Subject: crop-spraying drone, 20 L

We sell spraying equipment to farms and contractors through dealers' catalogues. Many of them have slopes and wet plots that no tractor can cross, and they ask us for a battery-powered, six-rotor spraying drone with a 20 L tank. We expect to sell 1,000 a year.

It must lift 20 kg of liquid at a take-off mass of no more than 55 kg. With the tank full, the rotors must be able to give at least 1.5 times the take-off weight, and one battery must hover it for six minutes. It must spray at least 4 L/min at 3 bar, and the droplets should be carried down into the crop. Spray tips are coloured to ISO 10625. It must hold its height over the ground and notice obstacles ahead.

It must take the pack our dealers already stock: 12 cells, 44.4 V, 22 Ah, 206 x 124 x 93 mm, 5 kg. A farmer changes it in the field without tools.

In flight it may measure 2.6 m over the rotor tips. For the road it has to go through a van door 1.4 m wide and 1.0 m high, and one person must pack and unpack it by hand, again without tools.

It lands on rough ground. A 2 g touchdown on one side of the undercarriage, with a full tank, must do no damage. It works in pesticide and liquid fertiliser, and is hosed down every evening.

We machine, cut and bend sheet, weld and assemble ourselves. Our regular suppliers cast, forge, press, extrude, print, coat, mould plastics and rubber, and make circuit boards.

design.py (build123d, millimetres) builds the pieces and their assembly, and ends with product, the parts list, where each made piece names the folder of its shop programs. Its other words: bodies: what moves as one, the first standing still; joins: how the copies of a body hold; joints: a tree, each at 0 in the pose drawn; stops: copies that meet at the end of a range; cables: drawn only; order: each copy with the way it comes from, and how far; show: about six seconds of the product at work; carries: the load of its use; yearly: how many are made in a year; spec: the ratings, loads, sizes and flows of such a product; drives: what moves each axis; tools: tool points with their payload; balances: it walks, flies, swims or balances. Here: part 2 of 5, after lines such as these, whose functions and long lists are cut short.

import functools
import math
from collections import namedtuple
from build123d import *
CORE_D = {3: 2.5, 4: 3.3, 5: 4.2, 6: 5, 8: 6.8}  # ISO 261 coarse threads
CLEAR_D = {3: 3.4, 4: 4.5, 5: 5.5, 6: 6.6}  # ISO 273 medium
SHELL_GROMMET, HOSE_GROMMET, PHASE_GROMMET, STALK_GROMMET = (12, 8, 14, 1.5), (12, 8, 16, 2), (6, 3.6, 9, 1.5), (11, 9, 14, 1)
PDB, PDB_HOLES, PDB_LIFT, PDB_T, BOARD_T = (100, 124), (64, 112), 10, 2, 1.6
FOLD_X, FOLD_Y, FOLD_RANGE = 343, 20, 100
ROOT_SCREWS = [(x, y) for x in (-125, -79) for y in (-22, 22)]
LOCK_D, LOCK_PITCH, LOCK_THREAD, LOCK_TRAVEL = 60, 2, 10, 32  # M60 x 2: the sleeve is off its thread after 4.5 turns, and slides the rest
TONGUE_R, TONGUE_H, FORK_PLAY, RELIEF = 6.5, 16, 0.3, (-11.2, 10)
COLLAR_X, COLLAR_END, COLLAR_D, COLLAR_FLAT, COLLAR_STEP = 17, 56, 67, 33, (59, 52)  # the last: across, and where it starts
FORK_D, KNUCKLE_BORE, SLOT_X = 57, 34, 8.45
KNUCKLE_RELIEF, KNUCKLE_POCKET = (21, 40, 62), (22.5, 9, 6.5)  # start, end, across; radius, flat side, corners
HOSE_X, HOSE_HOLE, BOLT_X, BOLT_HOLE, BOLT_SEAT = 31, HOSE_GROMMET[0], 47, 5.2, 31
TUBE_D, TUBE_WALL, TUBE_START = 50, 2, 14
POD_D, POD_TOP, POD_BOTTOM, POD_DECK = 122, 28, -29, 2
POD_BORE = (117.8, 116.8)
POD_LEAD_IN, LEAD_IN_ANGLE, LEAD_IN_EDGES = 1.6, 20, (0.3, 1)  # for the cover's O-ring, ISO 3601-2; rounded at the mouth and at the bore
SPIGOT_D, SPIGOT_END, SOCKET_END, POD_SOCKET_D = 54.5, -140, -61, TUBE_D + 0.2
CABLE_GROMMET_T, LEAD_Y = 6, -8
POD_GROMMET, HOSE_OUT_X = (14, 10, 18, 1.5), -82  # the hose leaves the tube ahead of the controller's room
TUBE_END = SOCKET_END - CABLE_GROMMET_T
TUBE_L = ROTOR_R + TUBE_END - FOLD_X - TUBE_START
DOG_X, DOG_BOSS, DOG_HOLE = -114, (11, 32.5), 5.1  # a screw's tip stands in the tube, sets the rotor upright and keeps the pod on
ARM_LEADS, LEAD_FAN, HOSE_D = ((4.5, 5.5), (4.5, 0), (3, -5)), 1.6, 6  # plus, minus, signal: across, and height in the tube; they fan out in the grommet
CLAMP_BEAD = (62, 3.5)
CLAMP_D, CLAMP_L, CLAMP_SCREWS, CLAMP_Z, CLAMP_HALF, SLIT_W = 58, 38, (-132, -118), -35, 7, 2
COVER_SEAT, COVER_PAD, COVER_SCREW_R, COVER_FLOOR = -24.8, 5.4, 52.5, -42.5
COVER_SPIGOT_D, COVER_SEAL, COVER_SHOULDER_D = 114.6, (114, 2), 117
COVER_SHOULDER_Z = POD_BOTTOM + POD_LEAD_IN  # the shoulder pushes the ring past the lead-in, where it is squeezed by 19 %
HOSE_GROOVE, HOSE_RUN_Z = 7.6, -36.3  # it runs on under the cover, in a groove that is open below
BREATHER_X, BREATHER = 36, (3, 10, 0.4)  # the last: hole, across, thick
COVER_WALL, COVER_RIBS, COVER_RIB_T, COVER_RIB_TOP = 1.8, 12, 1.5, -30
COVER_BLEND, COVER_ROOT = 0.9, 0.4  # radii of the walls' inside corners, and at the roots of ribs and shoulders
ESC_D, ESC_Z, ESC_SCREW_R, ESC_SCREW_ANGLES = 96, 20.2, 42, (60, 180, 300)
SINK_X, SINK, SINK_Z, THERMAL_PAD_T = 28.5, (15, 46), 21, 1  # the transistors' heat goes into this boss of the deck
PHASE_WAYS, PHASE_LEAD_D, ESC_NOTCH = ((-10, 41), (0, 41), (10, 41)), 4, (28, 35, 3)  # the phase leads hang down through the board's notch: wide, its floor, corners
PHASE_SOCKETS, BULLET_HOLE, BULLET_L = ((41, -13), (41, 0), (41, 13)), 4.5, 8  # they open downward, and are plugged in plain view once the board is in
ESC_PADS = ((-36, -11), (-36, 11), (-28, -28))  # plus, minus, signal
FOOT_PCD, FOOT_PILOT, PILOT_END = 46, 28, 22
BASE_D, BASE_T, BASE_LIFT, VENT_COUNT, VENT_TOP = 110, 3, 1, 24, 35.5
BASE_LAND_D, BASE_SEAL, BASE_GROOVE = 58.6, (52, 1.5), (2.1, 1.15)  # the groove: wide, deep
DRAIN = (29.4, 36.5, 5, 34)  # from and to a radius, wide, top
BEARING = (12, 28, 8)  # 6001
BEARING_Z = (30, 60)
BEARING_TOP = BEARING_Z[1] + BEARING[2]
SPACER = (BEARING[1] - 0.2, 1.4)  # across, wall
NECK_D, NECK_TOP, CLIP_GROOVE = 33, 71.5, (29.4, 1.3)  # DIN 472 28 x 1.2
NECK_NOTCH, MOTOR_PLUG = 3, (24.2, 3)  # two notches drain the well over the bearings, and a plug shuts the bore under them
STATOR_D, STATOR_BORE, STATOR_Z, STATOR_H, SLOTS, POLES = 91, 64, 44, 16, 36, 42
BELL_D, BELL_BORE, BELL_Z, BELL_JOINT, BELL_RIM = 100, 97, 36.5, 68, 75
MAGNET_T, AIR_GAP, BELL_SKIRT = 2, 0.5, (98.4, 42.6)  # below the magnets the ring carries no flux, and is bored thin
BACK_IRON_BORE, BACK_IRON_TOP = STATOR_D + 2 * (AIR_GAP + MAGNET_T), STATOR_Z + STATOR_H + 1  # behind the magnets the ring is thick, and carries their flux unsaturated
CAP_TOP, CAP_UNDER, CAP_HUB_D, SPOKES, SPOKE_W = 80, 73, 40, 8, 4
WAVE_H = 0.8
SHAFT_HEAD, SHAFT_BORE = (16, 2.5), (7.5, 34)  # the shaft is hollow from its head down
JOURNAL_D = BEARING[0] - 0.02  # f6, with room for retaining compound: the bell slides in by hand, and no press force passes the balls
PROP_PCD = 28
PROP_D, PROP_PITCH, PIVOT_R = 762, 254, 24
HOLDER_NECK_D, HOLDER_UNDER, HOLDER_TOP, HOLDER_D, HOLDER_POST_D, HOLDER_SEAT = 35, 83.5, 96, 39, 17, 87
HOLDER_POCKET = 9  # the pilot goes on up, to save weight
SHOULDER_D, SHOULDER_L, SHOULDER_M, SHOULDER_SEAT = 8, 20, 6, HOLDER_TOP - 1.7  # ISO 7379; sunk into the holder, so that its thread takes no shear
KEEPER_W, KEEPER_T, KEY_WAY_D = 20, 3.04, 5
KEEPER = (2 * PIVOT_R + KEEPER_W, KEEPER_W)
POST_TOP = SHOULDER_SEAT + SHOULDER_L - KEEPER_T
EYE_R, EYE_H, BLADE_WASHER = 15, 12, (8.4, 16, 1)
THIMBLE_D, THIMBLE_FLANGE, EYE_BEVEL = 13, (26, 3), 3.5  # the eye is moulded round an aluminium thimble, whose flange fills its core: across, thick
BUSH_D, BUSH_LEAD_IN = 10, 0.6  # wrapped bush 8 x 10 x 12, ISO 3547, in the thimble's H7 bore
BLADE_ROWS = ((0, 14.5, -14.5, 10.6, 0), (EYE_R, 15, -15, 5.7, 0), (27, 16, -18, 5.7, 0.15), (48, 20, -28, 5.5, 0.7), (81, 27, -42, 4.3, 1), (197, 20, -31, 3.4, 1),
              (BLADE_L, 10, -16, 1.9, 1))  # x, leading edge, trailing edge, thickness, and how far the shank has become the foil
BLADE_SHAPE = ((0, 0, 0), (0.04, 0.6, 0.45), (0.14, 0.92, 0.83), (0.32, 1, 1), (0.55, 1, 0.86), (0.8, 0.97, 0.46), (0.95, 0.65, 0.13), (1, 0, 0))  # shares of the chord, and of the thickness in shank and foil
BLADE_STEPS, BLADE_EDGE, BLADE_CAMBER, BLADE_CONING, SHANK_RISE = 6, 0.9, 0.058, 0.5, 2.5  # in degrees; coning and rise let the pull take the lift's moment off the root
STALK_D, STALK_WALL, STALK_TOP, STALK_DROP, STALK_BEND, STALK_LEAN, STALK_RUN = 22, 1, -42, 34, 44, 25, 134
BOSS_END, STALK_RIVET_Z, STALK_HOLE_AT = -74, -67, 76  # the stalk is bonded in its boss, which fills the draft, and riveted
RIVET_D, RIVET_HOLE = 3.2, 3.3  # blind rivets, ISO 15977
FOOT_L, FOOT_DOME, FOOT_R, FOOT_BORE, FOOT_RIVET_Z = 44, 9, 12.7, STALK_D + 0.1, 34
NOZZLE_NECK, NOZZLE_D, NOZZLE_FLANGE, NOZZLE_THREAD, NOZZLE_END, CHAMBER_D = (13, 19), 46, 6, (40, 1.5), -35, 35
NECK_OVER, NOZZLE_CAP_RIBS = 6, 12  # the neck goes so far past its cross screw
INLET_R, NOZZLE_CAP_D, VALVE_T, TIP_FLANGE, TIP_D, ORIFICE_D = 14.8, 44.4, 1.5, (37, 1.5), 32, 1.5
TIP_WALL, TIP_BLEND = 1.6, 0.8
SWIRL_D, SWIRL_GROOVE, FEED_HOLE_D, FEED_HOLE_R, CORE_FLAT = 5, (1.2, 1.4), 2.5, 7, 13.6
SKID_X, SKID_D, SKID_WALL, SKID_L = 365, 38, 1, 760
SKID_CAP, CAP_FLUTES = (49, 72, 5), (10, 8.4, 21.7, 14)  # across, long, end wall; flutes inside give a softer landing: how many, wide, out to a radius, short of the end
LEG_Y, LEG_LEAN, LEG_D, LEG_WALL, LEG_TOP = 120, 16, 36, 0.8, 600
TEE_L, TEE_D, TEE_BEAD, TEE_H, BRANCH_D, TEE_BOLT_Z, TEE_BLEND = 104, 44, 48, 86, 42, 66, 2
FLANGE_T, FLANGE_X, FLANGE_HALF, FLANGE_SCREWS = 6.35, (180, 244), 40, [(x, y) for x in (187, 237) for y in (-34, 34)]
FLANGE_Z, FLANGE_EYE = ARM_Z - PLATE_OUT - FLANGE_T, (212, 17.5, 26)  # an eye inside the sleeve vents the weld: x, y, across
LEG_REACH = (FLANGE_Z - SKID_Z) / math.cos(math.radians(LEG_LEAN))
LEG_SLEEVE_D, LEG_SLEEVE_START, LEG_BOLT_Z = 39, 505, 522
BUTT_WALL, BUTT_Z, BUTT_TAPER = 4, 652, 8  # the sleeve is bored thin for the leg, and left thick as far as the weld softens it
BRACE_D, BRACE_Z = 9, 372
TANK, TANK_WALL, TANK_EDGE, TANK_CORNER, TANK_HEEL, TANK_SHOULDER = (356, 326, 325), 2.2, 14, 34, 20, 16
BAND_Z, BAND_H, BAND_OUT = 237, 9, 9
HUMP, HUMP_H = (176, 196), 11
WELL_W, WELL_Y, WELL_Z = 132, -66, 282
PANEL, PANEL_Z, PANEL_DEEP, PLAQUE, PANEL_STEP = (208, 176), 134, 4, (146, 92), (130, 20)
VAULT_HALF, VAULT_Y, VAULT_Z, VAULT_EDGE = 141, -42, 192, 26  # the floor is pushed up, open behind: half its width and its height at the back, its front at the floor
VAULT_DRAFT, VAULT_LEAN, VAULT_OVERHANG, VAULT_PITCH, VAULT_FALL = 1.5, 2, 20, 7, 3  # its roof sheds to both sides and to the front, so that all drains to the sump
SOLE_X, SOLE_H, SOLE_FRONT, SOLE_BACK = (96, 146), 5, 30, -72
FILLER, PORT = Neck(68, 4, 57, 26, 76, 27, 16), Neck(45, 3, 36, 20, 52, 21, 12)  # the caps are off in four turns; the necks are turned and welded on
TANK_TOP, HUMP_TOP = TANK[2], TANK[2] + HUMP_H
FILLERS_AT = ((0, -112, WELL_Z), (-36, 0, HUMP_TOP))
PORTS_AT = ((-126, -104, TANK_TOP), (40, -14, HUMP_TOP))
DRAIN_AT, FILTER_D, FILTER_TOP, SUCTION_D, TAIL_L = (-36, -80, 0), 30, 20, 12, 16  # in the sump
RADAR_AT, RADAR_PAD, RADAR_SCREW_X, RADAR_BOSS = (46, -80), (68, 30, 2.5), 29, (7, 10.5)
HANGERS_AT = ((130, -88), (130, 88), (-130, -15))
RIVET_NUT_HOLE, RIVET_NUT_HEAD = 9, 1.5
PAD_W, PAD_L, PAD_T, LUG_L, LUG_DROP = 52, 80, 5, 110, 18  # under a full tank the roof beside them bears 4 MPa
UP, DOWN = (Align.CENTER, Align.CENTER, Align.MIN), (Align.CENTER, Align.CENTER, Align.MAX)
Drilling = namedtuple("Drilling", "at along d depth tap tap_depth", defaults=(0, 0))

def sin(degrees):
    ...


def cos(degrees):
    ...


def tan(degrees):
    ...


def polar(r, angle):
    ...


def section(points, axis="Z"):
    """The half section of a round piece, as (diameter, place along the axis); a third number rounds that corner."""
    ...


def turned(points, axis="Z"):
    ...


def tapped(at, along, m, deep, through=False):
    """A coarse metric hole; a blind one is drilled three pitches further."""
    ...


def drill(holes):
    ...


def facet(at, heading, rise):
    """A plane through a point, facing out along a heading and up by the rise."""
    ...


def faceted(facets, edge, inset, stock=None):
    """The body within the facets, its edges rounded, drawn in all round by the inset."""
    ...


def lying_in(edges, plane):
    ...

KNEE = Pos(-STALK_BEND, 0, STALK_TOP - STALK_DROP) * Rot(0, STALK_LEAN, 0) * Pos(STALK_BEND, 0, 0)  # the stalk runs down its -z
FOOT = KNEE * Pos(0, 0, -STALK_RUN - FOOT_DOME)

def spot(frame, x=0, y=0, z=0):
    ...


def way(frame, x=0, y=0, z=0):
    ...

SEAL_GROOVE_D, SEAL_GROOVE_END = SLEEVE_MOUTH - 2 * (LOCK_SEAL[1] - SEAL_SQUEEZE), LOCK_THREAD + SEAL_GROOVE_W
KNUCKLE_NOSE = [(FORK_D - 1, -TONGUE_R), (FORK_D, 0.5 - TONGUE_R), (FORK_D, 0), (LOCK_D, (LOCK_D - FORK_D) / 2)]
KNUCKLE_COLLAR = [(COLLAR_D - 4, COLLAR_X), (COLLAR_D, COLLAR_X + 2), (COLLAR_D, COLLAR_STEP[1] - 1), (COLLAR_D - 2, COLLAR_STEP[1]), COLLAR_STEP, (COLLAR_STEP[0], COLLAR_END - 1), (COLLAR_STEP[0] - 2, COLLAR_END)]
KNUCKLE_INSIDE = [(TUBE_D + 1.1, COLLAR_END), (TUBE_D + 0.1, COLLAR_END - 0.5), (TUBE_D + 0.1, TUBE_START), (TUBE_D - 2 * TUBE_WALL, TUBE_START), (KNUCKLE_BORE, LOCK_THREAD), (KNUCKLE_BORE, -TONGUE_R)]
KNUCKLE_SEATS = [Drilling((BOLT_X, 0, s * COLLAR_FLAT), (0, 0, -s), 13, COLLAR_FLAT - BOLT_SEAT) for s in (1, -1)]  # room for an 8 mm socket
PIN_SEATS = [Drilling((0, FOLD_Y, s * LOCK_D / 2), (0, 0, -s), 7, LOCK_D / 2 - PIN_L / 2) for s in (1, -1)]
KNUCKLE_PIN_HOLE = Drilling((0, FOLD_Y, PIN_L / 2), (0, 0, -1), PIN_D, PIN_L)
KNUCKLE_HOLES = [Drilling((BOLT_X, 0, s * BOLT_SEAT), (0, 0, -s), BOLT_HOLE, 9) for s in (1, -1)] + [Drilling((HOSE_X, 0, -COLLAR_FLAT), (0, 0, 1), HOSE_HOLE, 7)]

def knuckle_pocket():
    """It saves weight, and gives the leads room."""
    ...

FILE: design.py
def make_arm_knuckle():
    start, end, d = KNUCKLE_RELIEF
    with BuildPart() as knuckle:
        revolve(section([*KNUCKLE_NOSE, (LOCK_D, LOCK_THREAD), (SEAL_GROOVE_D, LOCK_THREAD), (SEAL_GROOVE_D, SEAL_GROOVE_END), (LOCK_D, SEAL_GROOVE_END), (LOCK_D, COLLAR_X),
                         *KNUCKLE_COLLAR, *KNUCKLE_INSIDE], "X"), Axis.X)
        revolve(section([(0, start), (d, start), (d, end), (0, end)], "X"), Axis.X, mode=Mode.SUBTRACT)
        with Locations((0, FOLD_Y - TONGUE_R, 0)):  # the face that meets the root socket
            Box(20, 60, 80, align=(Align.MAX, Align.MAX, Align.CENTER), mode=Mode.SUBTRACT)
        with Locations((SLOT_X, 0, 0)):  # the slot for the tongue; its floor stops the fold
            Box(20, 40, TONGUE_H + FORK_PLAY, align=(Align.MAX, Align.MIN, Align.CENTER), mode=Mode.SUBTRACT)
        extrude(Plane.YZ * knuckle_pocket(), amount=TUBE_START, dir=(1, 0, 0), mode=Mode.SUBTRACT)
        Box(4 * COLLAR_END, 2 * COLLAR_D, 2 * COLLAR_FLAT, mode=Mode.INTERSECT)  # a flat above and below
        drill([*KNUCKLE_SEATS, *PIN_SEATS, KNUCKLE_PIN_HOLE, *KNUCKLE_HOLES])
    return knuckle.part


TUBE_HOLES = [Drilling((BOLT_X - TUBE_START, 0, s * TUBE_D / 2), (0, 0, -s), BOLT_HOLE, 6) for s in (1, -1)] + [
    Drilling((HOSE_X - TUBE_START, 0, -TUBE_D / 2), (0, 0, 1), HOSE_HOLE, 8), Drilling((TUBE_L + DOG_X - TUBE_END, 0, TUBE_D / 2), (0, 0, -1), DOG_HOLE, 6),
    Drilling((TUBE_L + HOSE_OUT_X - TUBE_END, 0, -TUBE_D / 2), (0, 0, 1), POD_GROMMET[0], 8)]


def tube(d, wall, start, end, axis, holes=()):
    with BuildPart() as length:
        revolve(section([(d, start), (d, end), (d - 2 * wall, end), (d - 2 * wall, start)], axis), getattr(Axis, axis))
        drill(holes)
    return length.part


def make_arm_tube():
    return tube(TUBE_D, TUBE_WALL, 0, TUBE_L, "X", TUBE_HOLES)


def make_cable_grommet():
    """Pressed to the bottom of the pod's socket, it closes on the leads. They pass it on the bench, before they
    are soldered to the board, so a pod goes on and comes off with its harness and plugs.."""
    with BuildPart() as grommet:
        with BuildSketch():
            Circle(POD_SOCKET_D / 2 + 0.6)
            for d, level in ARM_LEADS:
                with Locations((LEAD_Y, LEAD_FAN * level)):
                    Circle(d / 2, mode=Mode.SUBTRACT)
        extrude(amount=CABLE_GROMMET_T)
    return grommet.part


# ================================================================ Motor pod
DECK_Z = POD_TOP - POD_DECK
COVER_XY = [polar(COVER_SCREW_R, 45 + 90 * k) for k in range(4)]
ESC_XY = [polar(ESC_SCREW_R, a) for a in ESC_SCREW_ANGLES]
FOOT_XY = [polar(FOOT_PCD / 2, 45 + 90 * k) for k in range(4)]
POD_HOLES = ([tapped((x, y, COVER_SEAT), (0, 0, 1), 3, 8) for x, y in COVER_XY] + [Drilling((x, y, ESC_Z), (0, 0, 1), CORE_D[3], 6, 3, 5.2) for x, y in ESC_XY]
             + [tapped((DOG_X, 0, DOG_BOSS[1]), (0, 0, -1), 5, DOG_BOSS[1] - TUBE_D / 2 + 0.5, True)])
CLAMP_SEATS = [Drilling((x, CLAMP_HALF + 1, CLAMP_Z), (0, -1, 0), 8, 1.5) for x in CLAMP_SCREWS]
CLAMP_HOLES = [hole for x in CLAMP_SCREWS for hole in (Drilling((x, CLAMP_HALF, CLAMP_Z), (0, -1, 0), CLEAR_D[4], CLAMP_HALF), tapped((x, 0, CLAMP_Z), (0, -1, 0), 4, CLAMP_HALF + 1, True))]


def pod_slit():
    with BuildPart() as slit:
        with BuildSketch(Plane.XY.offset(2 - TUBE_D / 2)):
            with Locations((HOSE_OUT_X, 0)):
                SlotOverall(80, SLIT_W, align=(Align.MAX, Align.CENTER))
        extrude(amount=-20, taper=-1)
        with Locations((HOSE_OUT_X, 0, 2 - TUBE_D / 2)):  # it ends in the hose's way
            Cone(POD_GROMMET[0] / 2 + 0.3, POD_GROMMET[0] / 2, 20, align=DOWN)
    return slit.part


def pod_socket(bore):
    mouth, throat = TUBE_D + 1.6, TUBE_D - 2 * TUBE_WALL - 2
    return turned([(0, SPIGOT_END), (mouth, SPIGOT_END), (bore[0], SPIGOT_END + (mouth - bore[0]) / 2), (bore[1], SOCKET_END), (throat, SOCKET_END), (throat - 1, SOCKET_END + 12), (0, SOCKET_END + 12)], "X")


def pod_casting(bore=(POD_SOCKET_D, POD_SOCKET_D)):
    clamp_end, (bead_d, bead) = SPIGOT_END + CLAMP_L, CLAMP_BEAD
    mouth = POD_BORE[0] + 2 * POD_LEAD_IN * tan(LEAD_IN_ANGLE)
    lead_in = [(POD_D, POD_BOTTOM), (mouth, POD_BOTTOM, LEAD_IN_EDGES[0]), (POD_BORE[0], POD_BOTTOM + POD_LEAD_IN, LEAD_IN_EDGES[1])]
    with BuildPart() as pod:
        revolve(section([(0, POD_BOTTOM), (POD_D - 0.8, POD_BOTTOM), (POD_D, 0), (POD_D - 0.8, POD_TOP - 4), (POD_D - 9, POD_TOP), (0, POD_TOP)]), Axis.Z)
        revolve(section([(0, SPIGOT_END), (bead_d - 2, SPIGOT_END), (bead_d, SPIGOT_END + 1), (bead_d, SPIGOT_END + bead - 1), (CLAMP_D, SPIGOT_END + bead), (CLAMP_D, clamp_end - 2), (SPIGOT_D, clamp_end),
                         (SPIGOT_D, SOCKET_END + 14), (0, SOCKET_END + 14)], "X"), Axis.X)
        with Locations((DOG_X, 0, DOG_BOSS[1])):
            Cone(DOG_BOSS[0] / 2 + 0.3, DOG_BOSS[0] / 2, 6, align=DOWN)
        with BuildSketch(Plane.XY.offset(CLAMP_Z - 5.5)):  # the clamp's ears
            with Locations((sum(CLAMP_SCREWS) / 2, 0)):
                RectangleRounded(26, 2 * CLAMP_HALF - 0.2, 2)
        extrude(amount=18, taper=-1)
        add(turned([(0, POD_BOTTOM - 1), (POD_D, POD_BOTTOM - 1), *lead_in, (POD_BORE[1], DECK_Z - 3), (POD_BORE[1] - 6, DECK_Z), (0, DECK_Z)]), rotation=(0, 0, 45), mode=Mode.SUBTRACT)
        with BuildSketch(Plane.XY.offset(COVER_SEAT)):  # columns for the cover's screws
            with PolarLocations(COVER_SCREW_R, 4, 45):
                Circle(3)
                Rectangle(6.6, 6, align=(Align.MIN, Align.CENTER))
        extrude(amount=POD_TOP - 3.5 - COVER_SEAT, taper=-0.7)
        with BuildSketch(Plane.XY.offset(POD_TOP - 3.5)):
            with PolarLocations(COVER_SCREW_R, 4, 45):
                SlotCenterPoint((1.5, 0), (0, 0), 7.4)
        extrude(amount=2)
        with Locations(*[(x, y, ESC_Z) for x, y in ESC_XY]):
            Cone(3.4, 3.8, POD_TOP - 1 - ESC_Z, align=UP)
        with BuildSketch(Plane.XY.offset(SINK_Z)):
            with Locations((SINK_X, 0)):
                RectangleRounded(*SINK, 2)
        extrude(amount=POD_TOP - 1 - SINK_Z, taper=-3)
        add(pod_socket(bore), mode=Mode.SUBTRACT)
        add(pod_slit(), mode=Mode.SUBTRACT)
        drill([Drilling((x, y, POD_TOP), (0, 0, -1), d, POD_DECK) for points, d in (([(0, 0)], FOOT_PILOT + 0.4), (FOOT_XY, CLEAR_D[4]), (PHASE_WAYS, PHASE_GROMMET[0])) for x, y in points])
    return pod.part


def make_pod_housing():
    with BuildPart() as pod:
        add(pod_casting())
        drill([*POD_HOLES, *CLAMP_SEATS, *CLAMP_HOLES])
    return pod.part


COVER_RIM, COVER_BACK = (POD_D - 2, POD_BOTTOM - 0.2), COVER_BLEND + COVER_WALL
COVER_SPIGOT = [(COVER_SPIGOT_D - 0.1, COVER_SEAT, COVER_ROOT), (COVER_SPIGOT_D, COVER_SHOULDER_Z, COVER_ROOT), (COVER_SHOULDER_D, COVER_SHOULDER_Z), (COVER_SHOULDER_D + 0.1, COVER_RIM[1], COVER_ROOT)]
COVER_SKIN = [*COVER_SPIGOT, COVER_RIM, (POD_D - 2.2, POD_BOTTOM - 1.8), (111, POD_BOTTOM - 3.4, COVER_BLEND), (108, COVER_FLOOR + 3.5, COVER_BACK), (98, COVER_FLOOR, COVER_BACK),
              (32, COVER_FLOOR, COVER_BLEND), (STALK_D + 5.6, COVER_FLOOR - 2.4, COVER_BLEND), (STALK_D + 4.6, BOSS_END)]
COVER_INSIDE = [(COVER_SPIGOT_D - 3.4, COVER_SEAT), (COVER_SPIGOT_D - 3.6, POD_BOTTOM, COVER_BLEND), (107.4, POD_BOTTOM - 2), (104.6, COVER_FLOOR + 4.6, COVER_BLEND), (97, COVER_FLOOR + COVER_WALL, COVER_BLEND),
                (26, COVER_FLOOR + COVER_WALL), (23, STALK_TOP + 2), (0, STALK_TOP + 2)]
RIVET_WAYS = ((1, 0, 0), (0, 1, 0), (-1, 0, 0), (0, -1, 0))
GROOVE_TOP, GROOVE_END = HOSE_RUN_Z + HOSE_GROOVE / 2, -STALK_D / 2 - 3.2
COVER_HOLES = [Drilling((x * STALK_D, y * STALK_D, STALK_RIVET_Z), (-x, -y, 0), RIVET_HOLE, STALK_D - 5) for x, y, z in RIVET_WAYS] + [Drilling((GROOVE_END, 0, HOSE_RUN_Z), (1, 0, 0), HOSE_D + 1, 8)]


def cover_recesses():
    """The hose's groove, and the notches for the screw heads."""
    with BuildPart() as groove:
        with Locations((GROOVE_END, 0, GROOVE_TOP)):
            Box(POD_D / 2, HOSE_GROOVE, 14, align=(Align.MAX, Align.CENTER, Align.MAX))
        draft(groove.faces().filter_by(Axis.Z, reverse=True), Plane.XY.offset(GROOVE_TOP), 1)
        fillet(groove.edges().sort_by(Axis.Z)[4:], COVER_BLEND)
    with BuildPart() as notches:
        with BuildSketch(Plane.XY.offset(COVER_SEAT - COVER_PAD)):
            with PolarLocations(COVER_SCREW_R, 4, 45):
                SlotCenterPoint((6, 0), (0, 0), 6.6)
        extrude(amount=-14, taper=-1)
        fillet(notches.edges().group_by(Axis.Z)[-1], COVER_ROOT)
    return [groove.part, notches.part]


def cover_moulding():
    with BuildPart() as pads:
        with Locations(*[(x, y, COVER_SEAT) for x, y in COVER_XY]):
            Cone(5.6, 5.2, COVER_SEAT - COVER_FLOOR, align=DOWN)
        with BuildSketch(Plane.XY.offset(COVER_FLOOR)):  # a collar and ribs carry a knock on the stalk out to the rim
            Circle(STALK_D / 2)
            with PolarLocations(0, COVER_RIBS - 2, 1.5 * 360 / COVER_RIBS - 180, 360 - 2 * 360 / COVER_RIBS):  # the tunnel stands for the other two
                Rectangle(COVER_SPIGOT_D / 2, COVER_RIB_T, align=(Align.MIN, Align.CENTER))
        extrude(amount=COVER_RIB_TOP - COVER_FLOOR, taper=0.6)
        with BuildSketch(Plane.XY.offset(COVER_FLOOR)):  # the tunnel over the hose's groove
            Rectangle(POD_D / 2, HOSE_GROOVE + 2 * COVER_WALL + 0.4, align=(Align.MAX, Align.CENTER))
        extrude(amount=GROOVE_TOP + COVER_WALL - COVER_FLOOR, taper=1)
        revolve(section([(0, COVER_SEAT), (COVER_SPIGOT_D - 2, COVER_SEAT), (COVER_SPIGOT_D - 2, POD_BOTTOM - 1), (109, POD_BOTTOM - 3), (106, COVER_FLOOR + 4), (97.5, COVER_FLOOR + 1), (0, COVER_FLOOR + 1)]), Axis.Z, mode=Mode.INTERSECT)
    with BuildPart() as cover:
        revolve(section([*COVER_SKIN, (STALK_D + 0.9, BOSS_END), (STALK_D + 0.25, STALK_TOP), (0, STALK_TOP), *COVER_INSIDE[::-1]]), Axis.Z)
        add(pads.part)
        fillet(lying_in(cover.edges(Select.NEW), Plane.XY.offset(COVER_FLOOR + COVER_WALL)), COVER_ROOT)
        roof = COVER_RIB_TOP - COVER_WALL  # the collar is roofed, so that the stalk has no way into the controller's room
        revolve(section([(0, COVER_FLOOR), (STALK_D - 3.6, COVER_FLOOR), (STALK_D - 4, roof, COVER_BLEND), (0, roof)]), Axis.Z, mode=Mode.SUBTRACT)
        add(cover_recesses(), mode=Mode.SUBTRACT)
        drill([Drilling((x, y, COVER_SEAT), (0, 0, -1), CLEAR_D[3], COVER_PAD) for x, y in COVER_XY] + [Drilling((BREATHER_X, 0, COVER_FLOOR), (0, 0, 1), BREATHER[0], COVER_WALL)])
    return cover.part


def make_pod_cover():
    with BuildPart() as cover:
        add(cover_moulding())
        drill(COVER_HOLES)
    return cover.part


def make_controller_board():
    """Three-phase speed controller, 60 A."""
    with BuildPart() as board:
        with BuildSketch():
            Circle(ESC_D / 2)
            with Locations((0, -ESC_NOTCH[1])):
                RectangleRounded(ESC_NOTCH[0], ESC_D / 2, ESC_NOTCH[2], align=(Align.CENTER, Align.MAX), mode=Mode.SUBTRACT)
            with Locations(*ESC_XY):
                Circle(1.6, mode=Mode.SUBTRACT)
            for pads, d in ((ESC_PADS[:2], 3.75), (PHASE_SOCKETS, BULLET_HOLE)):  # for the soldered supply leads, and the sockets that the motor plugs into
                with Locations(*[(x, -y) for x, y in pads]):
                    Circle(d / 2, mode=Mode.SUBTRACT)
        extrude(amount=BOARD_T)
    return board.part


# ================================================================ Motor
BASE_UNDER, BASE_TOP = POD_TOP + BASE_LIFT, POD_TOP + BASE_T
BASE_HOLES = [tapped((x, y, POD_TOP), (0, 0, 1), 4, 9.5) for x, y in FOOT_XY]
BASE_BORE = [(BEARING[1] + 1, NECK_TOP), (BEARING[1], NECK_TOP - 0.5), (BEARING[1], BEARING_Z[0]), (BEARING[1] - 4.5, BEARING_Z[0]), (BEARING[1] - 4.5, PILOT_END)]
BASE_SEAT = [(STATOR_BORE - 1, STATOR_Z + STATOR_H), (STATOR_BORE - 0.04, STATOR_Z + STATOR_H - 0.5), (STATOR_BORE - 0.04, STATOR_Z), (STATOR_BORE + 1.6, STATOR_Z)]


def base_drains():
    """They empty the cup inside the stator's seat onto the deck, and that drains under the base's rim."""
    inner, outer, wide, top = DRAIN
    with BuildPart() as drains:
        with BuildSketch(Plane.XY.offset(BASE_UNDER)):
            with PolarLocations((inner + outer) / 2, 4):
                Rectangle(outer - inner, wide)
        extrude(amount=top - BASE_UNDER, taper=4)
    return drains.part


def base_casting(bore=BASE_BORE, seat=BASE_SEAT):
    ring_d, (wide, deep) = BASE_SEAL[0], BASE_GROOVE
    foot = [(FOOT_PILOT, POD_TOP), (ring_d, POD_TOP), (ring_d, POD_TOP + deep), (ring_d + 2 * wide, POD_TOP + deep), (ring_d + 2 * wide, POD_TOP), (BASE_LAND_D, POD_TOP), (BASE_LAND_D, BASE_UNDER)]
    with BuildPart() as base:
        revolve(section([*bore, (FOOT_PILOT - 0.3, PILOT_END), *foot, (BASE_D, BASE_UNDER), (BASE_D - 0.5, VENT_TOP), (BASE_D - 6, VENT_TOP), (BASE_D - 6.6, BASE_TOP),
                         (STATOR_BORE + 2.2, BASE_TOP), *seat[::-1], (STATOR_BORE - 3, STATOR_Z + STATOR_H), (STATOR_BORE - 4, BASE_TOP), (NECK_D + 1, BASE_TOP), (NECK_D - 0.2, NECK_TOP)]), Axis.Z)
        with BuildSketch(Plane.XY.offset(BASE_TOP + 0.5)):  # air slots
            with PolarLocations(BASE_D / 2 - 1.5, VENT_COUNT):
                Rectangle(8, 6)
        extrude(amount=VENT_TOP - BASE_TOP, taper=-3, mode=Mode.SUBTRACT)
        with BuildSketch(Plane.XY.offset(BEARING_TOP)):
            Rectangle(NECK_D + 4, NECK_NOTCH)
        extrude(amount=NECK_TOP - BEARING_TOP, taper=-3, mode=Mode.SUBTRACT)
        with BuildSketch(Plane.XY.offset(STATOR_Z - 2)):  # screw bosses, ribbed to both rings
            with PolarLocations(FOOT_PCD / 2, 4, 45):
                Circle(3.6)
                Rectangle(15.6, 2)
        extrude(amount=BASE_TOP - STATOR_Z + 1.5, taper=-1.5)
        with BuildSketch(Plane.XY.offset(POD_TOP)) as windows:
            Circle(BASE_D / 2 - 7)
            Circle(STATOR_BORE / 2 + 3.5, mode=Mode.SUBTRACT)
            with PolarLocations(0, 2, 45, 180):
                Rectangle(BASE_D, 12, mode=Mode.SUBTRACT)
            fillet(windows.vertices(), 3)
        extrude(amount=BASE_T, mode=Mode.SUBTRACT)
        add(base_drains(), mode=Mode.SUBTRACT)
    return base.part


def make_motor_base():
    with BuildPart() as base:
        add(base_casting())
        with Locations((0, 0, BEARING_TOP)):
            Cylinder(CLIP_GROOVE[0] / 2, CLIP_GROOVE[1], align=UP, mode=Mode.SUBTRACT)
        drill(BASE_HOLES)
    return base.part


def make_motor_plug():
    """Pressed into the base's pilot, it keeps what passes the bearings off the controller."""
    with BuildPart() as plug:
        Cylinder(MOTOR_PLUG[0] / 2, MOTOR_PLUG[1], align=UP)
    return plug.part


def make_bearing_spacer():
    return tube(*SPACER, BEARING_Z[0] + BEARING[2], BEARING_Z[1], "Z")


FLUX_RING_BORE = [(BELL_SKIRT[0], BELL_Z), BELL_SKIRT, (BACK_IRON_BORE, STATOR_Z - 0.6), (BACK_IRON_BORE, BACK_IRON_TOP), (BELL_BORE, BACK_IRON_TOP + 1), (BELL_BORE, BELL_JOINT)]


def make_flux_ring():
    return turned([*FLUX_RING_BORE, (BELL_D, BELL_JOINT), (BELL_D, BELL_Z)])


CAP_BOSS_Z = BEARING_TOP + WAVE_H
PROP_XY = [polar(PROP_PCD / 2, 45 + 90 * k) for k in range(4)]
CAP_HOLES = [tapped((x, y, CAP_TOP), (0, 0, -1), 4, CAP_TOP - CAP_UNDER, True) for x, y in PROP_XY]

CAP_SPIGOT = [(BELL_BORE - 0.7, BELL_JOINT - 4), (BELL_BORE - 0.05, BELL_JOINT - 3.6), (BELL_BORE - 0.05, BELL_JOINT), (BELL_D, BELL_JOINT)]
CAP_BORE = [(BEARING[0] + 1, CAP_TOP), (BEARING[0], CAP_TOP - 0.5), (BEARING[0], CAP_BOSS_Z), (18, CAP_BOSS_Z)]
CAP_CEILING = [(18.4, CAP_UNDER), (CAP_HUB_D, CAP_UNDER), (BELL_D - 6.6, BELL_RIM - 4.5), (BELL_D - 6, BELL_JOINT - 4)]


def cap_casting(bore=CAP_BORE, spigot=CAP_SPIGOT, seat=((CAP_HUB_D, CAP_TOP),)):
    with BuildPart() as cap:
        revolve(section([*bore, *CAP_CEILING, *spigot, (BELL_D - 0.3, BELL_RIM - 1), (BELL_D - 2.3, BELL_RIM), (BELL_D - 8, BELL_RIM), *seat]), Axis.Z)
        with BuildSketch(Plane.XY.offset(BELL_JOINT)) as windows:  # the spokes pump the cooling air
            Circle(BELL_D / 2 - 4)
            Circle(CAP_HUB_D / 2 + 1, mode=Mode.SUBTRACT)
            with PolarLocations(0, SPOKES // 2, 0, 180):
                Rectangle(BELL_D, SPOKE_W, mode=Mode.SUBTRACT)
            fillet(windows.vertices(), 2)
        extrude(amount=CAP_TOP - BELL_JOINT, taper=-3, mode=Mode.SUBTRACT)
    return cap.part


def make_rotor_cap():
    with BuildPart() as cap:
        add(cap_casting())
        drill(CAP_HOLES)
    return cap.part


SHAFT_END = BEARING_Z[0]
SHAFT_SKIN = [(BEARING[0] - 1, SHAFT_END), (JOURNAL_D, SHAFT_END + 0.5), (JOURNAL_D, CAP_BOSS_Z - 0.5), (BEARING[0] + 0.04, CAP_BOSS_Z), (BEARING[0] + 0.04, CAP_TOP),
              (SHAFT_HEAD[0] - 0.05, CAP_TOP), (SHAFT_HEAD[0] - 0.05, CAP_TOP + SHAFT_HEAD[1] - 0.5), (SHAFT_HEAD[0] - 1, CAP_TOP + SHAFT_HEAD[1])]
SHAFT_HOLE = tapped((0, 0, SHAFT_END), (0, 0, 1), 5, 11)


def make_motor_shaft():
    with BuildPart() as shaft:
        revolve(section([(0, SHAFT_END), *SHAFT_SKIN, (0, SHAFT_SKIN[-1][1])]), Axis.Z)
        drill([SHAFT_HOLE, Drilling((0, 0, SHAFT_SKIN[-1][1]), (0, 0, -1), *SHAFT_BORE)])
    return shaft.part


# ================================================================ Propeller
HOLDER_HOLES = ([Drilling((x, y, HOLDER_TOP), (0, 0, -1), d, deep) for d, deep in ((7.5, HOLDER_TOP - HOLDER_SEAT), (CLEAR_D[4], HOLDER_TOP - CAP_TOP)) for x, y in PROP_XY]
                + [tapped((x, 0, SHOULDER_SEAT), (0, 0, -1), SHOULDER_M, SHOULDER_SEAT - HOLDER_UNDER, True) for x in (-PIVOT_R, PIVOT_R)] + [tapped((0, 0, POST_TOP), (0, 0, -1), 6, 12)])
SHOULDER_SEATS = [Drilling((x, 0, HOLDER_TOP), (0, 0, -1), SHOULDER_D, HOLDER_TOP - SHOULDER_SEAT) for x in (-PIVOT_R, PIVOT_R)]
KEEPER_HOLES = [Drilling((x, 0, KEEPER_T), (0, 0, -1), SHOULDER_D + 0.1, KEEPER_T) for x in (-PIVOT_R, PIVOT_R)]
HOLDER_PILOT = Drilling((0, 0, CAP_TOP), (0, 0, 1), SHAFT_HEAD[0], HOLDER_POCKET)


def yoke_outline():
    lean = math.degrees(math.acos((HOLDER_D / 2 - KEEPER[1] / 2) / PIVOT_R))
    hub, end = polar(HOLDER_D / 2, lean), Vector(PIVOT_R, 0) + polar(KEEPER[1] / 2, lean)
    with BuildSketch() as yoke:
        with BuildLine():
            RadiusArc((0, HOLDER_D / 2), hub, HOLDER_D / 2)
            Line(hub, end)
            RadiusArc(end, (KEEPER[0] / 2, 0), KEEPER[1] / 2)
            mirror(about=Plane.XZ)
            mirror(about=Plane.YZ)
        make_face()
    return yoke.sketch


def make_blade_holder():
    with BuildPart() as holder:
        with BuildSketch(Plane.XY.offset(HOLDER_UNDER)):
            add(yoke_outline())
        extrude(amount=HOLDER_TOP - HOLDER_UNDER, dir=(0, 0, 1))
        with Locations((0, 0, CAP_TOP)):
            Cylinder(HOLDER_NECK_D / 2, HOLDER_UNDER - CAP_TOP, align=UP)
            Cylinder(HOLDER_POST_D / 2, POST_TOP - CAP_TOP, align=UP)
        drill([*HOLDER_HOLES, *SHOULDER_SEATS, HOLDER_PILOT])
    return holder.part


def keeper_outline():
    with BuildSketch() as outline:
        SlotOverall(*KEEPER)
        Circle(CLEAR_D[6] / 2, mode=Mode.SUBTRACT)
        with Locations(*PROP_XY):  # ways for the key to the holder's screws
            Circle(KEY_WAY_D / 2, mode=Mode.SUBTRACT)
    return outline.sketch


def make_blade_keeper():
    with BuildPart() as keeper:
        extrude(keeper_outline(), amount=KEEPER_T, dir=(0, 0, 1))
        drill(KEEPER_HOLES)
    return keeper.part


def blade_panels():
    """The stations between each row and the next, at even steps."""
    return [[[u + (v - u) * k / BLADE_STEPS for u, v in zip(a, b)] for k in range(BLADE_STEPS + 1)] for a, b in zip(BLADE_ROWS, BLADE_ROWS[1:])]


def mean_line(station, u):
    """y and z of the cambered line through a section, at a share of its chord."""
    x, lead, trail, thick, share = station
    y, slope = lead + u * (trail - lead), PROP_PITCH / (2 * math.pi * (max(x, BLADE_ROWS[4][0]) + PIVOT_R))
    camber = BLADE_CAMBER * (lead - trail) * (4 * u * (1 - u) - 0.75)
    return y, share * (y * slope + camber) + max(0, x - EYE_R) * tan(BLADE_CONING) + max(0, min(x, BLADE_ROWS[4][0]) - EYE_R) * tan(SHANK_RISE)


def aerofoil(station):
    x, lead, trail, thick, share = station
    heights = [(Vector(mean_line(station, u)), BLADE_EDGE + (shank + share * (foil - shank)) * (thick - BLADE_EDGE)) for u, shank, foil in BLADE_SHAPE]
    sides = [[middle + (0, s * high / 2) for middle, high in heights] for s in (1, -1)]
    with BuildSketch(Plane.YZ.offset(x)) as foil:
        with BuildLine():
            for side in sides:
                Spline(*side)
            Line(sides[0][0], sides[1][0])
            Line(sides[0][-1], sides[1][-1])
        make_face()
    return foil.sketch


def blade_body(panels):
    with BuildPart() as blade:
        for panel in panels:
            loft([aerofoil(station) for station in panel[::2]])
        half = [(2 * EYE_R - 0.1, EYE_H / 2 - EYE_BEVEL), (2 * (EYE_R - EYE_BEVEL), EYE_H / 2), (0, EYE_H / 2)]
        revolve(section([*[(d, -z) for d, z in half[::-1]], (2 * EYE_R, 0), *half]), Axis.Z)
    return blade.part


THIMBLE_SKIN = [(d, s * z) for s in (1, -1) for d, z in ((THIMBLE_D, EYE_H / 2), (THIMBLE_D, THIMBLE_FLANGE[1] / 2), (THIMBLE_FLANGE[0], THIMBLE_FLANGE[1] / 2))[::s]]
THIMBLE_BORE = [(BUSH_D + 0.6, EYE_H / 2), (BUSH_D, EYE_H / 2 - 0.8), (BUSH_D, -EYE_H / 2)]


def make_blade_thimble():
    with BuildPart() as thimble:
        revolve(section([*THIMBLE_SKIN, *THIMBLE_BORE[::-1]]), Axis.Z)
    return thimble.part


@functools.cache
def make_anticlockwise_blade():
    """Its root is solid, and loops round the thimble: it bears 27 MPa in hover and 41 at full thrust. The gate is on the loop's crown, so the melt closes on the side that bears least."""
    with BuildPart() as blade:
        add(blade_body(blade_panels()))
        revolve(section([(0, EYE_H / 2), *THIMBLE_SKIN, (0, -EYE_H / 2)]), Axis.Z, mode=Mode.SUBTRACT)
    return blade.part


def make_clockwise_blade():
    with BuildPart() as blade:
        add(make_anticlockwise_blade())
        mirror(about=Plane.XZ, mode=Mode.REPLACE)
    return blade.part


# ================================================================ Nozzle
STALK_HOLES = ([Drilling((x * STALK_D / 2, y * STALK_D / 2, STALK_RIVET_Z), (-x, -y, 0), RIVET_HOLE, 4) for x, y, z in RIVET_WAYS]
               + [Drilling(tuple(spot(FOOT, 0, s * STALK_D / 2, FOOT_RIVET_Z)), (0, -s, 0), RIVET_HOLE, 4) for s in (1, -1)]
               + [Drilling(tuple(spot(KNEE, -STALK_D / 2, 0, -STALK_HOLE_AT)), tuple(way(KNEE, x=1)), STALK_GROMMET[0], 6)])  # the hose leaves by the last


def make_stalk():
    corner = STALK_TOP - STALK_DROP - STALK_BEND * tan(STALK_LEAN / 2)
    with BuildPart() as stalk:
        with BuildLine():
            FilletPolyline((0, 0, STALK_TOP), (0, 0, corner), (KNEE * Pos(0, 0, -STALK_RUN)).position, radius=STALK_BEND)
        with BuildSketch(Plane.XY.offset(STALK_TOP)):
            Circle(STALK_D / 2)
            Circle(STALK_D / 2 - STALK_WALL, mode=Mode.SUBTRACT)
        sweep()
        drill(STALK_HOLES)
    return stalk.part


PLUMB = Vector(-sin(STALK_LEAN), 0, cos(STALK_LEAN))  # upright, as the foot sees it
SEAT_RIM = math.sqrt(FOOT_R**2 - (NOZZLE_NECK[0] / 2) ** 2)
POINT_RISE = tan(31) / 2  # a drill's point, for each mm across
FOOT_SEAT = Drilling(tuple(-FOOT_R * PLUMB), tuple(PLUMB), NOZZLE_NECK[0], FOOT_R + NECK_OVER + 2)
FOOT_HOLES = [Drilling((0, s * (FOOT_R + 1), FOOT_RIVET_Z), (0, -s, 0), RIVET_HOLE, 5) for s in (1, -1)] + [Drilling((0, -FOOT_R, 0), (0, 1, 0), 3.1, FOOT_R - 3)]
FOOT_MOUTH_D = 2 * FOOT_R + 1


def make_stalk_foot():
    """The nozzle's neck stands in its dome, and a cross screw keeps the inlet toward the hose."""
    with BuildPart() as foot:
        Sphere(FOOT_R, arc_size2=0, align=Align.NONE)
        Cone(FOOT_R, FOOT_MOUTH_D / 2, FOOT_L, align=UP)
        with Locations((0, 0, FOOT_DOME)):
            Cylinder(FOOT_BORE / 2, FOOT_L, align=UP, mode=Mode.SUBTRACT)
        drill([FOOT_SEAT, *FOOT_HOLES])
        with Locations(Plane((FOOT_SEAT.depth - FOOT_R) * PLUMB, z_dir=PLUMB)):
            Cone(FOOT_SEAT.d / 2, 0, FOOT_SEAT.d * POINT_RISE, align=UP, mode=Mode.SUBTRACT)
    return foot.part


NOZZLE_TOP = -NOZZLE_NECK[1]
NOZZLE_UNDER = NOZZLE_TOP - NOZZLE_FLANGE
NECK_END, NECK_FIT = SEAT_RIM + NECK_OVER, NOZZLE_NECK[0] - 0.15
NOZZLE_UPPER = [(NECK_FIT - 1.6, NECK_END), (NECK_FIT, NECK_END - 0.8), (NECK_FIT, NOZZLE_TOP), (NOZZLE_D - 3, NOZZLE_TOP), (NOZZLE_D, NOZZLE_TOP - 1.5), (NOZZLE_D, NOZZLE_UNDER)]
NOZZLE_LOWER = [(NOZZLE_THREAD[0] - 2, NOZZLE_UNDER), (NOZZLE_THREAD[0] - 2, NOZZLE_UNDER - 2.5), (NOZZLE_THREAD[0], NOZZLE_UNDER - 2.5), (NOZZLE_THREAD[0], NOZZLE_END + 0.5), (NOZZLE_THREAD[0] - 1, NOZZLE_END)]
NOZZLE_HOLES = [tapped((-INLET_R, 0, NOZZLE_TOP), (0, 0, -1), 5, NOZZLE_FLANGE, True), Drilling((0, -NECK_FIT / 2, SEAT_RIM), (0, 1, 0), 2.3, NECK_FIT + 1)]


def make_nozzle_body():
    with BuildPart() as body:
        revolve(section([(0, NECK_END), *NOZZLE_UPPER, *NOZZLE_LOWER, (CHAMBER_D, NOZZLE_END), (CHAMBER_D, NOZZLE_UNDER), (0, NOZZLE_UNDER)]), Axis.Z)
        drill(NOZZLE_HOLES)
    return body.part


TIP_TOP = NOZZLE_END - VALVE_T
TIP_SEAT = TIP_TOP - TIP_FLANGE[1]
TIP_LOW = TIP_SEAT - 8
CORE_Z = TIP_LOW + TIP_WALL
NOZZLE_CAP_TOP = NOZZLE_UNDER - 0.5
NOZZLE_CAP_INSIDE = [(NOZZLE_THREAD[0], NOZZLE_CAP_TOP), (NOZZLE_THREAD[0], NOZZLE_END), (NOZZLE_THREAD[0] + 0.2, NOZZLE_END), (NOZZLE_THREAD[0] + 0.2, TIP_SEAT + 0.5), (TIP_FLANGE[0] + 0.6, TIP_SEAT + 0.5), (TIP_FLANGE[0] + 0.6, TIP_SEAT)]


def make_nozzle_cap(inside=NOZZLE_CAP_INSIDE):
    with BuildPart() as cap:
        revolve(section([*inside, (TIP_D + 0.4, TIP_SEAT), (TIP_D + 0.4, TIP_SEAT - 3), (NOZZLE_CAP_D - 4, TIP_SEAT - 3), (NOZZLE_CAP_D - 0.6, TIP_SEAT - 1), (NOZZLE_CAP_D, NOZZLE_CAP_TOP)]), Axis.Z)
        with Locations((0, 0, NOZZLE_CAP_TOP)), PolarLocations(NOZZLE_CAP_D / 2 - 0.4, NOZZLE_CAP_RIBS):  # ribs for a wet hand
            Cone(1.1, 1.4, NOZZLE_CAP_TOP - TIP_SEAT, align=DOWN)
    return cap.part


def make_nozzle_tip():
    """Hollow-cone disc, yellow for 0.8 L/min at 3 bar (ISO 10625), with the swirl core in it."""
    low, back = TIP_LOW, TIP_BLEND + TIP_WALL
    with BuildPart() as tip:
        revolve(section([(TIP_FLANGE[0], TIP_TOP), (TIP_FLANGE[0], TIP_SEAT), (TIP_D, TIP_SEAT), (TIP_D - 0.3, low + 3, back), (TIP_D - 8, low, back), (ORIFICE_D, low), (ORIFICE_D, low + 1),
                         (SWIRL_D, CORE_Z), (TIP_D - 9, CORE_Z, TIP_BLEND), (TIP_D - 3.6, low + 3.8, TIP_BLEND), (TIP_D - 3.2, TIP_TOP)]), Axis.Z)
    return tip.part


def make_swirl_core():
    """Two grooves feed its chamber at a tangent and spin the liquid into a cone."""
    wide, deep = SWIRL_GROOVE
    floor, side = CORE_Z + 2 * deep, (SWIRL_D - wide) / 2 - 0.05
    with BuildPart() as core:
        revolve(section([(0, CORE_Z), (TIP_D - 9.6, CORE_Z), (TIP_D - 4.1, CORE_Z + 2.3), (TIP_D - 3.7, TIP_TOP), (TIP_D - 7, TIP_TOP), (TIP_D - 7.4, floor + 1), (TIP_D - 9.4, floor), (0, floor)]), Axis.Z)
        with BuildSketch(Plane.XY.offset(CORE_Z)):
            Circle(SWIRL_D / 2)
            with PolarLocations(0, 2), Locations((FEED_HOLE_R / 2, side)):
                Rectangle(FEED_HOLE_R, wide)
        extrude(amount=deep, mode=Mode.SUBTRACT)
        with Locations((CORE_FLAT, 0, CORE_Z)):  # a flat keeps the gate's scar off the tip
            Box(2, TIP_D, TIP_TOP - CORE_Z, align=(Align.MIN, Align.CENTER, Align.MIN), mode=Mode.SUBTRACT)
        drill([Drilling((s * FEED_HOLE_R, s * side, CORE_Z), (0, 0, 1), FEED_HOLE_D, 2 * deep) for s in (1, -1)])
    return core.part


# ================================================================ Landing gear
FLANGE_HOLES = [tapped((x, y, FLANGE_T), (0, 0, -1), 4, FLANGE_T, True) for x, y in FLANGE_SCREWS]


def flange_outline():
    with BuildSketch() as outline:
        with Locations((sum(FLANGE_X) / 2, 0)):
            RectangleRounded(FLANGE_X[1] - FLANGE_X[0], 2 * FLANGE_HALF, 6)
        with Locations(Vector(FOLD_X, 0) + ROOT_SCREWS[0]):  # room for one of the root socket's screw heads; another stands in the eye
            Circle(5, mode=Mode.SUBTRACT)
        with Locations(FLANGE_EYE[:2]):
            Circle(FLANGE_EYE[2] / 2, mode=Mode.SUBTRACT)
    return outline.sketch


def make_leg_flange():
    with BuildPart() as flange:
        extrude(flange_outline(), amount=FLANGE_T, dir=(0, 0, 1))
        drill(FLANGE_HOLES)
    return flange.part


def cross_holes(d, z, along, outside):
    return [Drilling(tuple(Vector(0, 0, z) - s * outside / 2 * Vector(along)), tuple(s * Vector(along)), d, 7) for s in (1, -1)]


LEG_SLEEVE_BORE = [(LEG_D + 1, LEG_SLEEVE_START), (LEG_D + 0.2, LEG_SLEEVE_START + 0.7), (LEG_D + 0.2, BUTT_Z - BUTT_TAPER), (LEG_SLEEVE_D - 2 * BUTT_WALL, BUTT_Z)]
LEG_SLEEVE_HOLES = cross_holes(CLEAR_D[5], LEG_BOLT_Z, (1, 0, 0), LEG_SLEEVE_D)
LEG_HOLES = cross_holes(CLEAR_D[5], LEG_BOLT_Z, (1, 0, 0), LEG_D) + [Drilling((0, s * LEG_D / 2, BRACE_Z), (0, -s, 0), d, 7) for s, d in ((1, CLEAR_D[4]), (-1, BRACE_D + 0.2))] + cross_holes(CLEAR_D[4], TEE_BOLT_Z, (0, 1, 0), LEG_D)
SKID_HOLES = [Drilling((s * SKID_D / 2, y, 0), (-s, 0, 0), CLEAR_D[4], 5) for y in (-LEG_Y, LEG_Y) for s in (1, -1)]
TEE_HOLES = cross_holes(CLEAR_D[4], TEE_BOLT_Z, (0, 1, 0), BRANCH_D) + cross_holes(CLEAR_D[4], 0, (1, 0, 0), TEE_D)
BRACE_HALF = LEG_Y + math.sqrt((LEG_D / 2 - LEG_WALL) ** 2 - (BRACE_D / 2) ** 2)  # it passes into each leg and seats on its far wall
BRACE_HOLES = [tapped((0, s * BRACE_HALF, 0), (0, -s, 0), 4, 13) for s in (1, -1)]


def make_leg_sleeve():
    with BuildPart() as sleeve:
        revolve(section([*LEG_SLEEVE_BORE, (LEG_SLEEVE_D - 2 * BUTT_WALL, LEG_REACH + 20), (LEG_SLEEVE_D, LEG_REACH + 20), (LEG_SLEEVE_D, LEG_SLEEVE_START)]), Axis.Z)
        split(bisect_by=facet((0, 0, LEG_REACH), 0, 90 - LEG_LEAN), keep=Keep.BOTTOM)
        drill(LEG_SLEEVE_HOLES)
    return sleeve.part


def make_leg():
    return tube(LEG_D, LEG_WALL, SKID_D / 2, LEG_TOP, "Z", LEG_HOLES)


def make_skid():
    return tube(SKID_D, SKID_WALL, -SKID_L / 2, SKID_L / 2, "Y", SKID_HOLES)


def make_brace():
    with BuildPart() as brace:
        Cylinder(BRACE_D / 2, 2 * BRACE_HALF, rotation=(90, 0, 0))
        drill(BRACE_HOLES)
    return brace.part


def tee_bores():
    end = TEE_L / 2
    with BuildPart() as run:
        revolve(section([(0, -end), (SKID_D + 1.3, -end), (SKID_D + 0.3, 0), (SKID_D + 1.3, end), (0, end)], "Y"), Axis.Y)
    with BuildPart() as branch:
        revolve(section([(0, 0), (LEG_D, 0), (LEG_D + 1.6, TEE_H), (0, TEE_H)]), Axis.Z)
    return run.part, branch.part


def tee_moulding():
    end = TEE_L / 2
    half = [(TEE_D, end - 14, TEE_BLEND), (TEE_BEAD, end - 12), (TEE_BEAD, end - 1.5), (TEE_BEAD - 3, end), (0, end)]
    with BuildPart() as tee:
        revolve(section([(d, -y, *radius) for d, y, *radius in half[::-1]] + half, "Y"), Axis.Y)
        revolve(section([(0, 0), (BRANCH_D, 0), (BRANCH_D, TEE_H - 1), (BRANCH_D - 2, TEE_H), (0, TEE_H)]), Axis.Z)
        fillet(tee.edges(Select.NEW), TEE_BLEND)
        add(tee_bores(), mode=Mode.SUBTRACT)
    return tee.part


def make_tee():
    with BuildPart() as tee:
        add(tee_moulding())
        drill(TEE_HOLES)
    return tee.part


def end_cap(d, length, end, bore):
    """Pushed over a tube whose end lies at z = 0."""
    grip = round(0.97 * bore, 1)
    with BuildPart() as cap:
        revolve(section([(0, end), (d, end), (d, end - length), (grip, end - length), (grip, 0), (0, 0)]), Axis.Z)
        fillet(cap.edges().group_by(Axis.Z)[-1], end * 0.6)
        chamfer(cap.edges().group_by(Axis.Z)[0], end / 5)
    return cap.part


def make_skid_cap():
    (_, length, end), (count, wide, outer, short) = SKID_CAP, CAP_FLUTES
    with BuildPart() as cap:
        add(end_cap(*SKID_CAP, SKID_D))
        with BuildSketch(Plane.XY.offset(end - length)):
            with PolarLocations(outer, count):
                RectangleRounded(wide, wide, 1, align=(Align.MAX, Align.CENTER))
        extrude(amount=length - end - short, mode=Mode.SUBTRACT)
    return cap.part


# ================================================================ Tank
def tank_facets(grow=0):
    x, y = TANK[0] / 2 + grow, TANK[1] / 2
    corners = [(i * (x - TANK_CORNER), j * (y + grow), math.degrees(math.atan2(j, i))) for i in (-1, 1) for j in (-1, 1)]
    return [(x, 0, 0), (-x, 0, 180), (0, y, 90), (0, -y, -90)], corners


def panel_relief(inset):
    """The sunk front panel, less the step at its foot and the plaque in its middle."""
    def pad(size, z, corner, y, deep, grow):
        with BuildPart() as piece:
            with BuildSketch(Plane.XZ.offset(y)):
                with Locations((0, z)):
                    RectangleRounded(size[0] + 2 * grow, size[1] + 2 * grow, corner + grow)
            extrude(amount=deep, taper=45)
        return piece.part

    face, slip = TANK[1] / 2 - inset, inset * tan(22.5)
    with BuildPart() as relief:
        add(pad(PANEL, PANEL_Z, 18, face + 1, -PANEL_DEEP - 1, 1 + slip))
        add(pad(PLAQUE, PANEL_Z + 8, 12, face - PANEL_DEEP - 1, 3.5, 1 - slip), mode=Mode.SUBTRACT)
        add(pad((PANEL_STEP[0], 2 * PANEL_STEP[1]), PANEL_Z - PANEL[1] / 2, 18, face - PANEL_DEEP - 1, PANEL_DEEP + 3, 1 - slip), mode=Mode.SUBTRACT)
    return relief.part


def tank_vault(inset):
    back = TANK[1] / 2
    sides = [facet((s * VAULT_HALF, back, 0), 90 - s * (90 + VAULT_DRAFT), VAULT_LEAN) for s in (-1, 1)]
    roof = [Plane((0, back, VAULT_Z), z_dir=(s * tan(VAULT_PITCH), -tan(VAULT_FALL), 1)) for s in (-1, 1)]
    return faceted([*sides, *roof, facet((0, VAULT_Y, 0), -90, -VAULT_OVERHANG), facet((0, back + 60, 0), 90, 0), facet((0, 0, -60), 0, -90)], VAULT_EDGE, -inset)


@functools.cache
def tank_body(inset):
    walls, corners = tank_facets()
    drawn_in = lambda x, y, a, by, z: (x - by * cos(a), y - by * sin(a), z)
    main = [facet((0, 0, 0), 0, -90), facet((0, 0, TANK_TOP), 0, 90)]
    for x, y, a in walls + corners:
        main += [facet((x, y, 0), a, 0), facet(drawn_in(x, y, a, TANK_HEEL, 0), a, -45), facet(drawn_in(x, y, a, TANK_SHOULDER, TANK_TOP), a, 45)]
    band = [facet((0, s * (TANK[1] / 2 - 5), 0), s * 90, 0) for s in (-1, 1)] + [facet((0, 0, BAND_Z + s * 24), 0, s * 90) for s in (-1, 1)]
    for (x, y, a), out in [(w, BAND_OUT) for w in walls[:2]] + [(c, BAND_OUT / 2) for c in corners]:
        band += [facet(drawn_in(x, y, a, -out, 0), a, 0)] + [facet(drawn_in(x, y, a, -out, BAND_Z + s * BAND_H / 2), a, s * 50) for s in (-1, 1)]
    hump = [facet((0, 0, HUMP_TOP), 0, 90), facet((0, 0, TANK_TOP - 30), 0, -90)] + [facet((*polar(HUMP[k % 2] / 2, 90 * k), HUMP_TOP), 90 * k, 45) for k in range(4)]
    hump += [facet((*polar(HUMP[k % 2] / 2 + 22, 90 * k), 0), 90 * k, 0) for k in range(4)]
    well = [facet((0, 0, WELL_Z), 0, -90), facet((0, 0, HUMP_TOP + 40), 0, 90), facet((0, -TANK[1], 0), -90, 0), facet((0, WELL_Y, WELL_Z), 90, -6)]
    well += [facet((s * WELL_W / 2, WELL_Y, WELL_Z), 90 - s * 93, -10) for s in (-1, 1)]
    sole = [facet((0, 0, -SOLE_H), 0, -90), facet((0, 0, TANK_HEEL / 2), 0, 90), facet((0, SOLE_BACK, 0), 90, -45)] + [facet(drawn_in(x, y, a, SOLE_FRONT, 0), a, -45) for x, y, a in walls[3:] + corners]
    feet = [sole + [facet((s * SOLE_X[0], 0, 0), 90 + s * 90, -45), facet((s * SOLE_X[1], 0, 0), 90 - s * 90, -45)] for s in (-1, 1)]
    with BuildPart() as body:
        add(faceted(main, TANK_EDGE, inset))
        add(tank_vault(inset), mode=Mode.SUBTRACT)
        fillet(body.edges(Select.NEW), 7 - inset)
        for facets, edge, blend in ((band, 4, 3), (hump, 8, 8)):
            add(faceted(facets, edge, inset))
            fillet(body.edges(Select.NEW), blend + inset)
        add(faceted(well, 12, -inset), mode=Mode.SUBTRACT)
        fillet(body.edges(Select.NEW), 6 - inset)
        with Locations(*[(s * (TANK[0] / 2 - 7.5), 0, TANK_TOP / 2) for s in (-1, 1)]):  # the mould's seam
            Cylinder(8 - inset, TANK_TOP - 2 * (TANK_HEEL + inset) - 16, rotation=(0, 0, 90))
        add(panel_relief(inset), mode=Mode.SUBTRACT)
        floor = PANEL_DEEP + inset - TANK[1] / 2
        fillet(body.edges(Select.LAST).filter_by_position(Axis.Y, floor - 0.01, floor + 0.01), 3)
        add([faceted(foot, 5, inset) for foot in feet])
    return body.part


TANK_OPENINGS = [Drilling((x, y, z), (0, 0, -1), neck.bore + 4, 3) for neck, places in ((FILLER, FILLERS_AT), (PORT, PORTS_AT)) for x, y, z in places]
DRAIN_OPENING = Drilling(DRAIN_AT, (0, 0, 1), PORT.bore + 4, 5)
TANK_HOLES = [Drilling((x, y, TANK_TOP), (0, 0, -1), RIVET_NUT_HOLE, 6) for x, y in HANGERS_AT]


def make_tank():
    with BuildPart() as tank:
        add(tank_body(0))
        add(tank_body(TANK_WALL), mode=Mode.SUBTRACT)
        drill([*TANK_OPENINGS, DRAIN_OPENING, *TANK_HOLES])
    return tank.part


def make_tank_pad():
    """Welded to the tank's roof by a corner, it spreads a hanger's load."""
    with BuildPart() as pad:
        with BuildSketch():
            SlotOverall(PAD_L, PAD_W, rotation=90)
        extrude(amount=PAD_T, taper=25)
        Cone(RIVET_NUT_HOLE / 2 + 0.1, RIVET_NUT_HOLE / 2, PAD_T, align=UP, mode=Mode.SUBTRACT)
    return pad.part


def lug_shoulder(inset):
    wall = -TANK[0] / 2 - HANGERS_AT[2][0]
    return faceted([facet((0, 0, 0), 0, 90), facet((wall + TANK_SHOULDER, 0, 0), 180, 45), facet((wall, 0, 0), 180, 0)], TANK_EDGE, inset)


def make_tank_lug():
    """The lone hanger bears half the tank. Its lug is welded on over the shoulder, and leads the load into the side wall."""
    with BuildPart() as lug:
        with BuildSketch(Plane.XY.offset(-LUG_DROP)):
            with Locations((PAD_W / 2, 0)):
                RectangleRounded(LUG_L, LUG_L, PAD_W / 2, align=(Align.MAX, Align.CENTER))
        extrude(amount=LUG_DROP + PAD_T, taper=3)
        add(lug_shoulder(-PAD_T), mode=Mode.INTERSECT)
        add(lug_shoulder(0), mode=Mode.SUBTRACT)
        Cone(RIVET_NUT_HOLE / 2 + 0.1, RIVET_NUT_HOLE / 2, PAD_T, align=UP, mode=Mode.SUBTRACT)
    return lug.part


def make_radar_pad():
    """Welded under the tank, where the radar sees only the ground."""
    (length, width, thick), (boss, high) = RADAR_PAD, RADAR_BOSS
    with BuildPart() as pad:
        with BuildSketch():
            RectangleRounded(length, width, 5)
        extrude(amount=thick, taper=2)
        with GridLocations(2 * RADAR_SCREW_X, 0, 2, 1):
            Cone(boss / 2 + 0.2, boss / 2, high, align=UP)
        with Locations((0, 0, high)), GridLocations(2 * RADAR_SCREW_X, 0, 2, 1):
            Cone(1.05, 1.2, high - 2, align=DOWN, mode=Mode.SUBTRACT)
    return pad.part
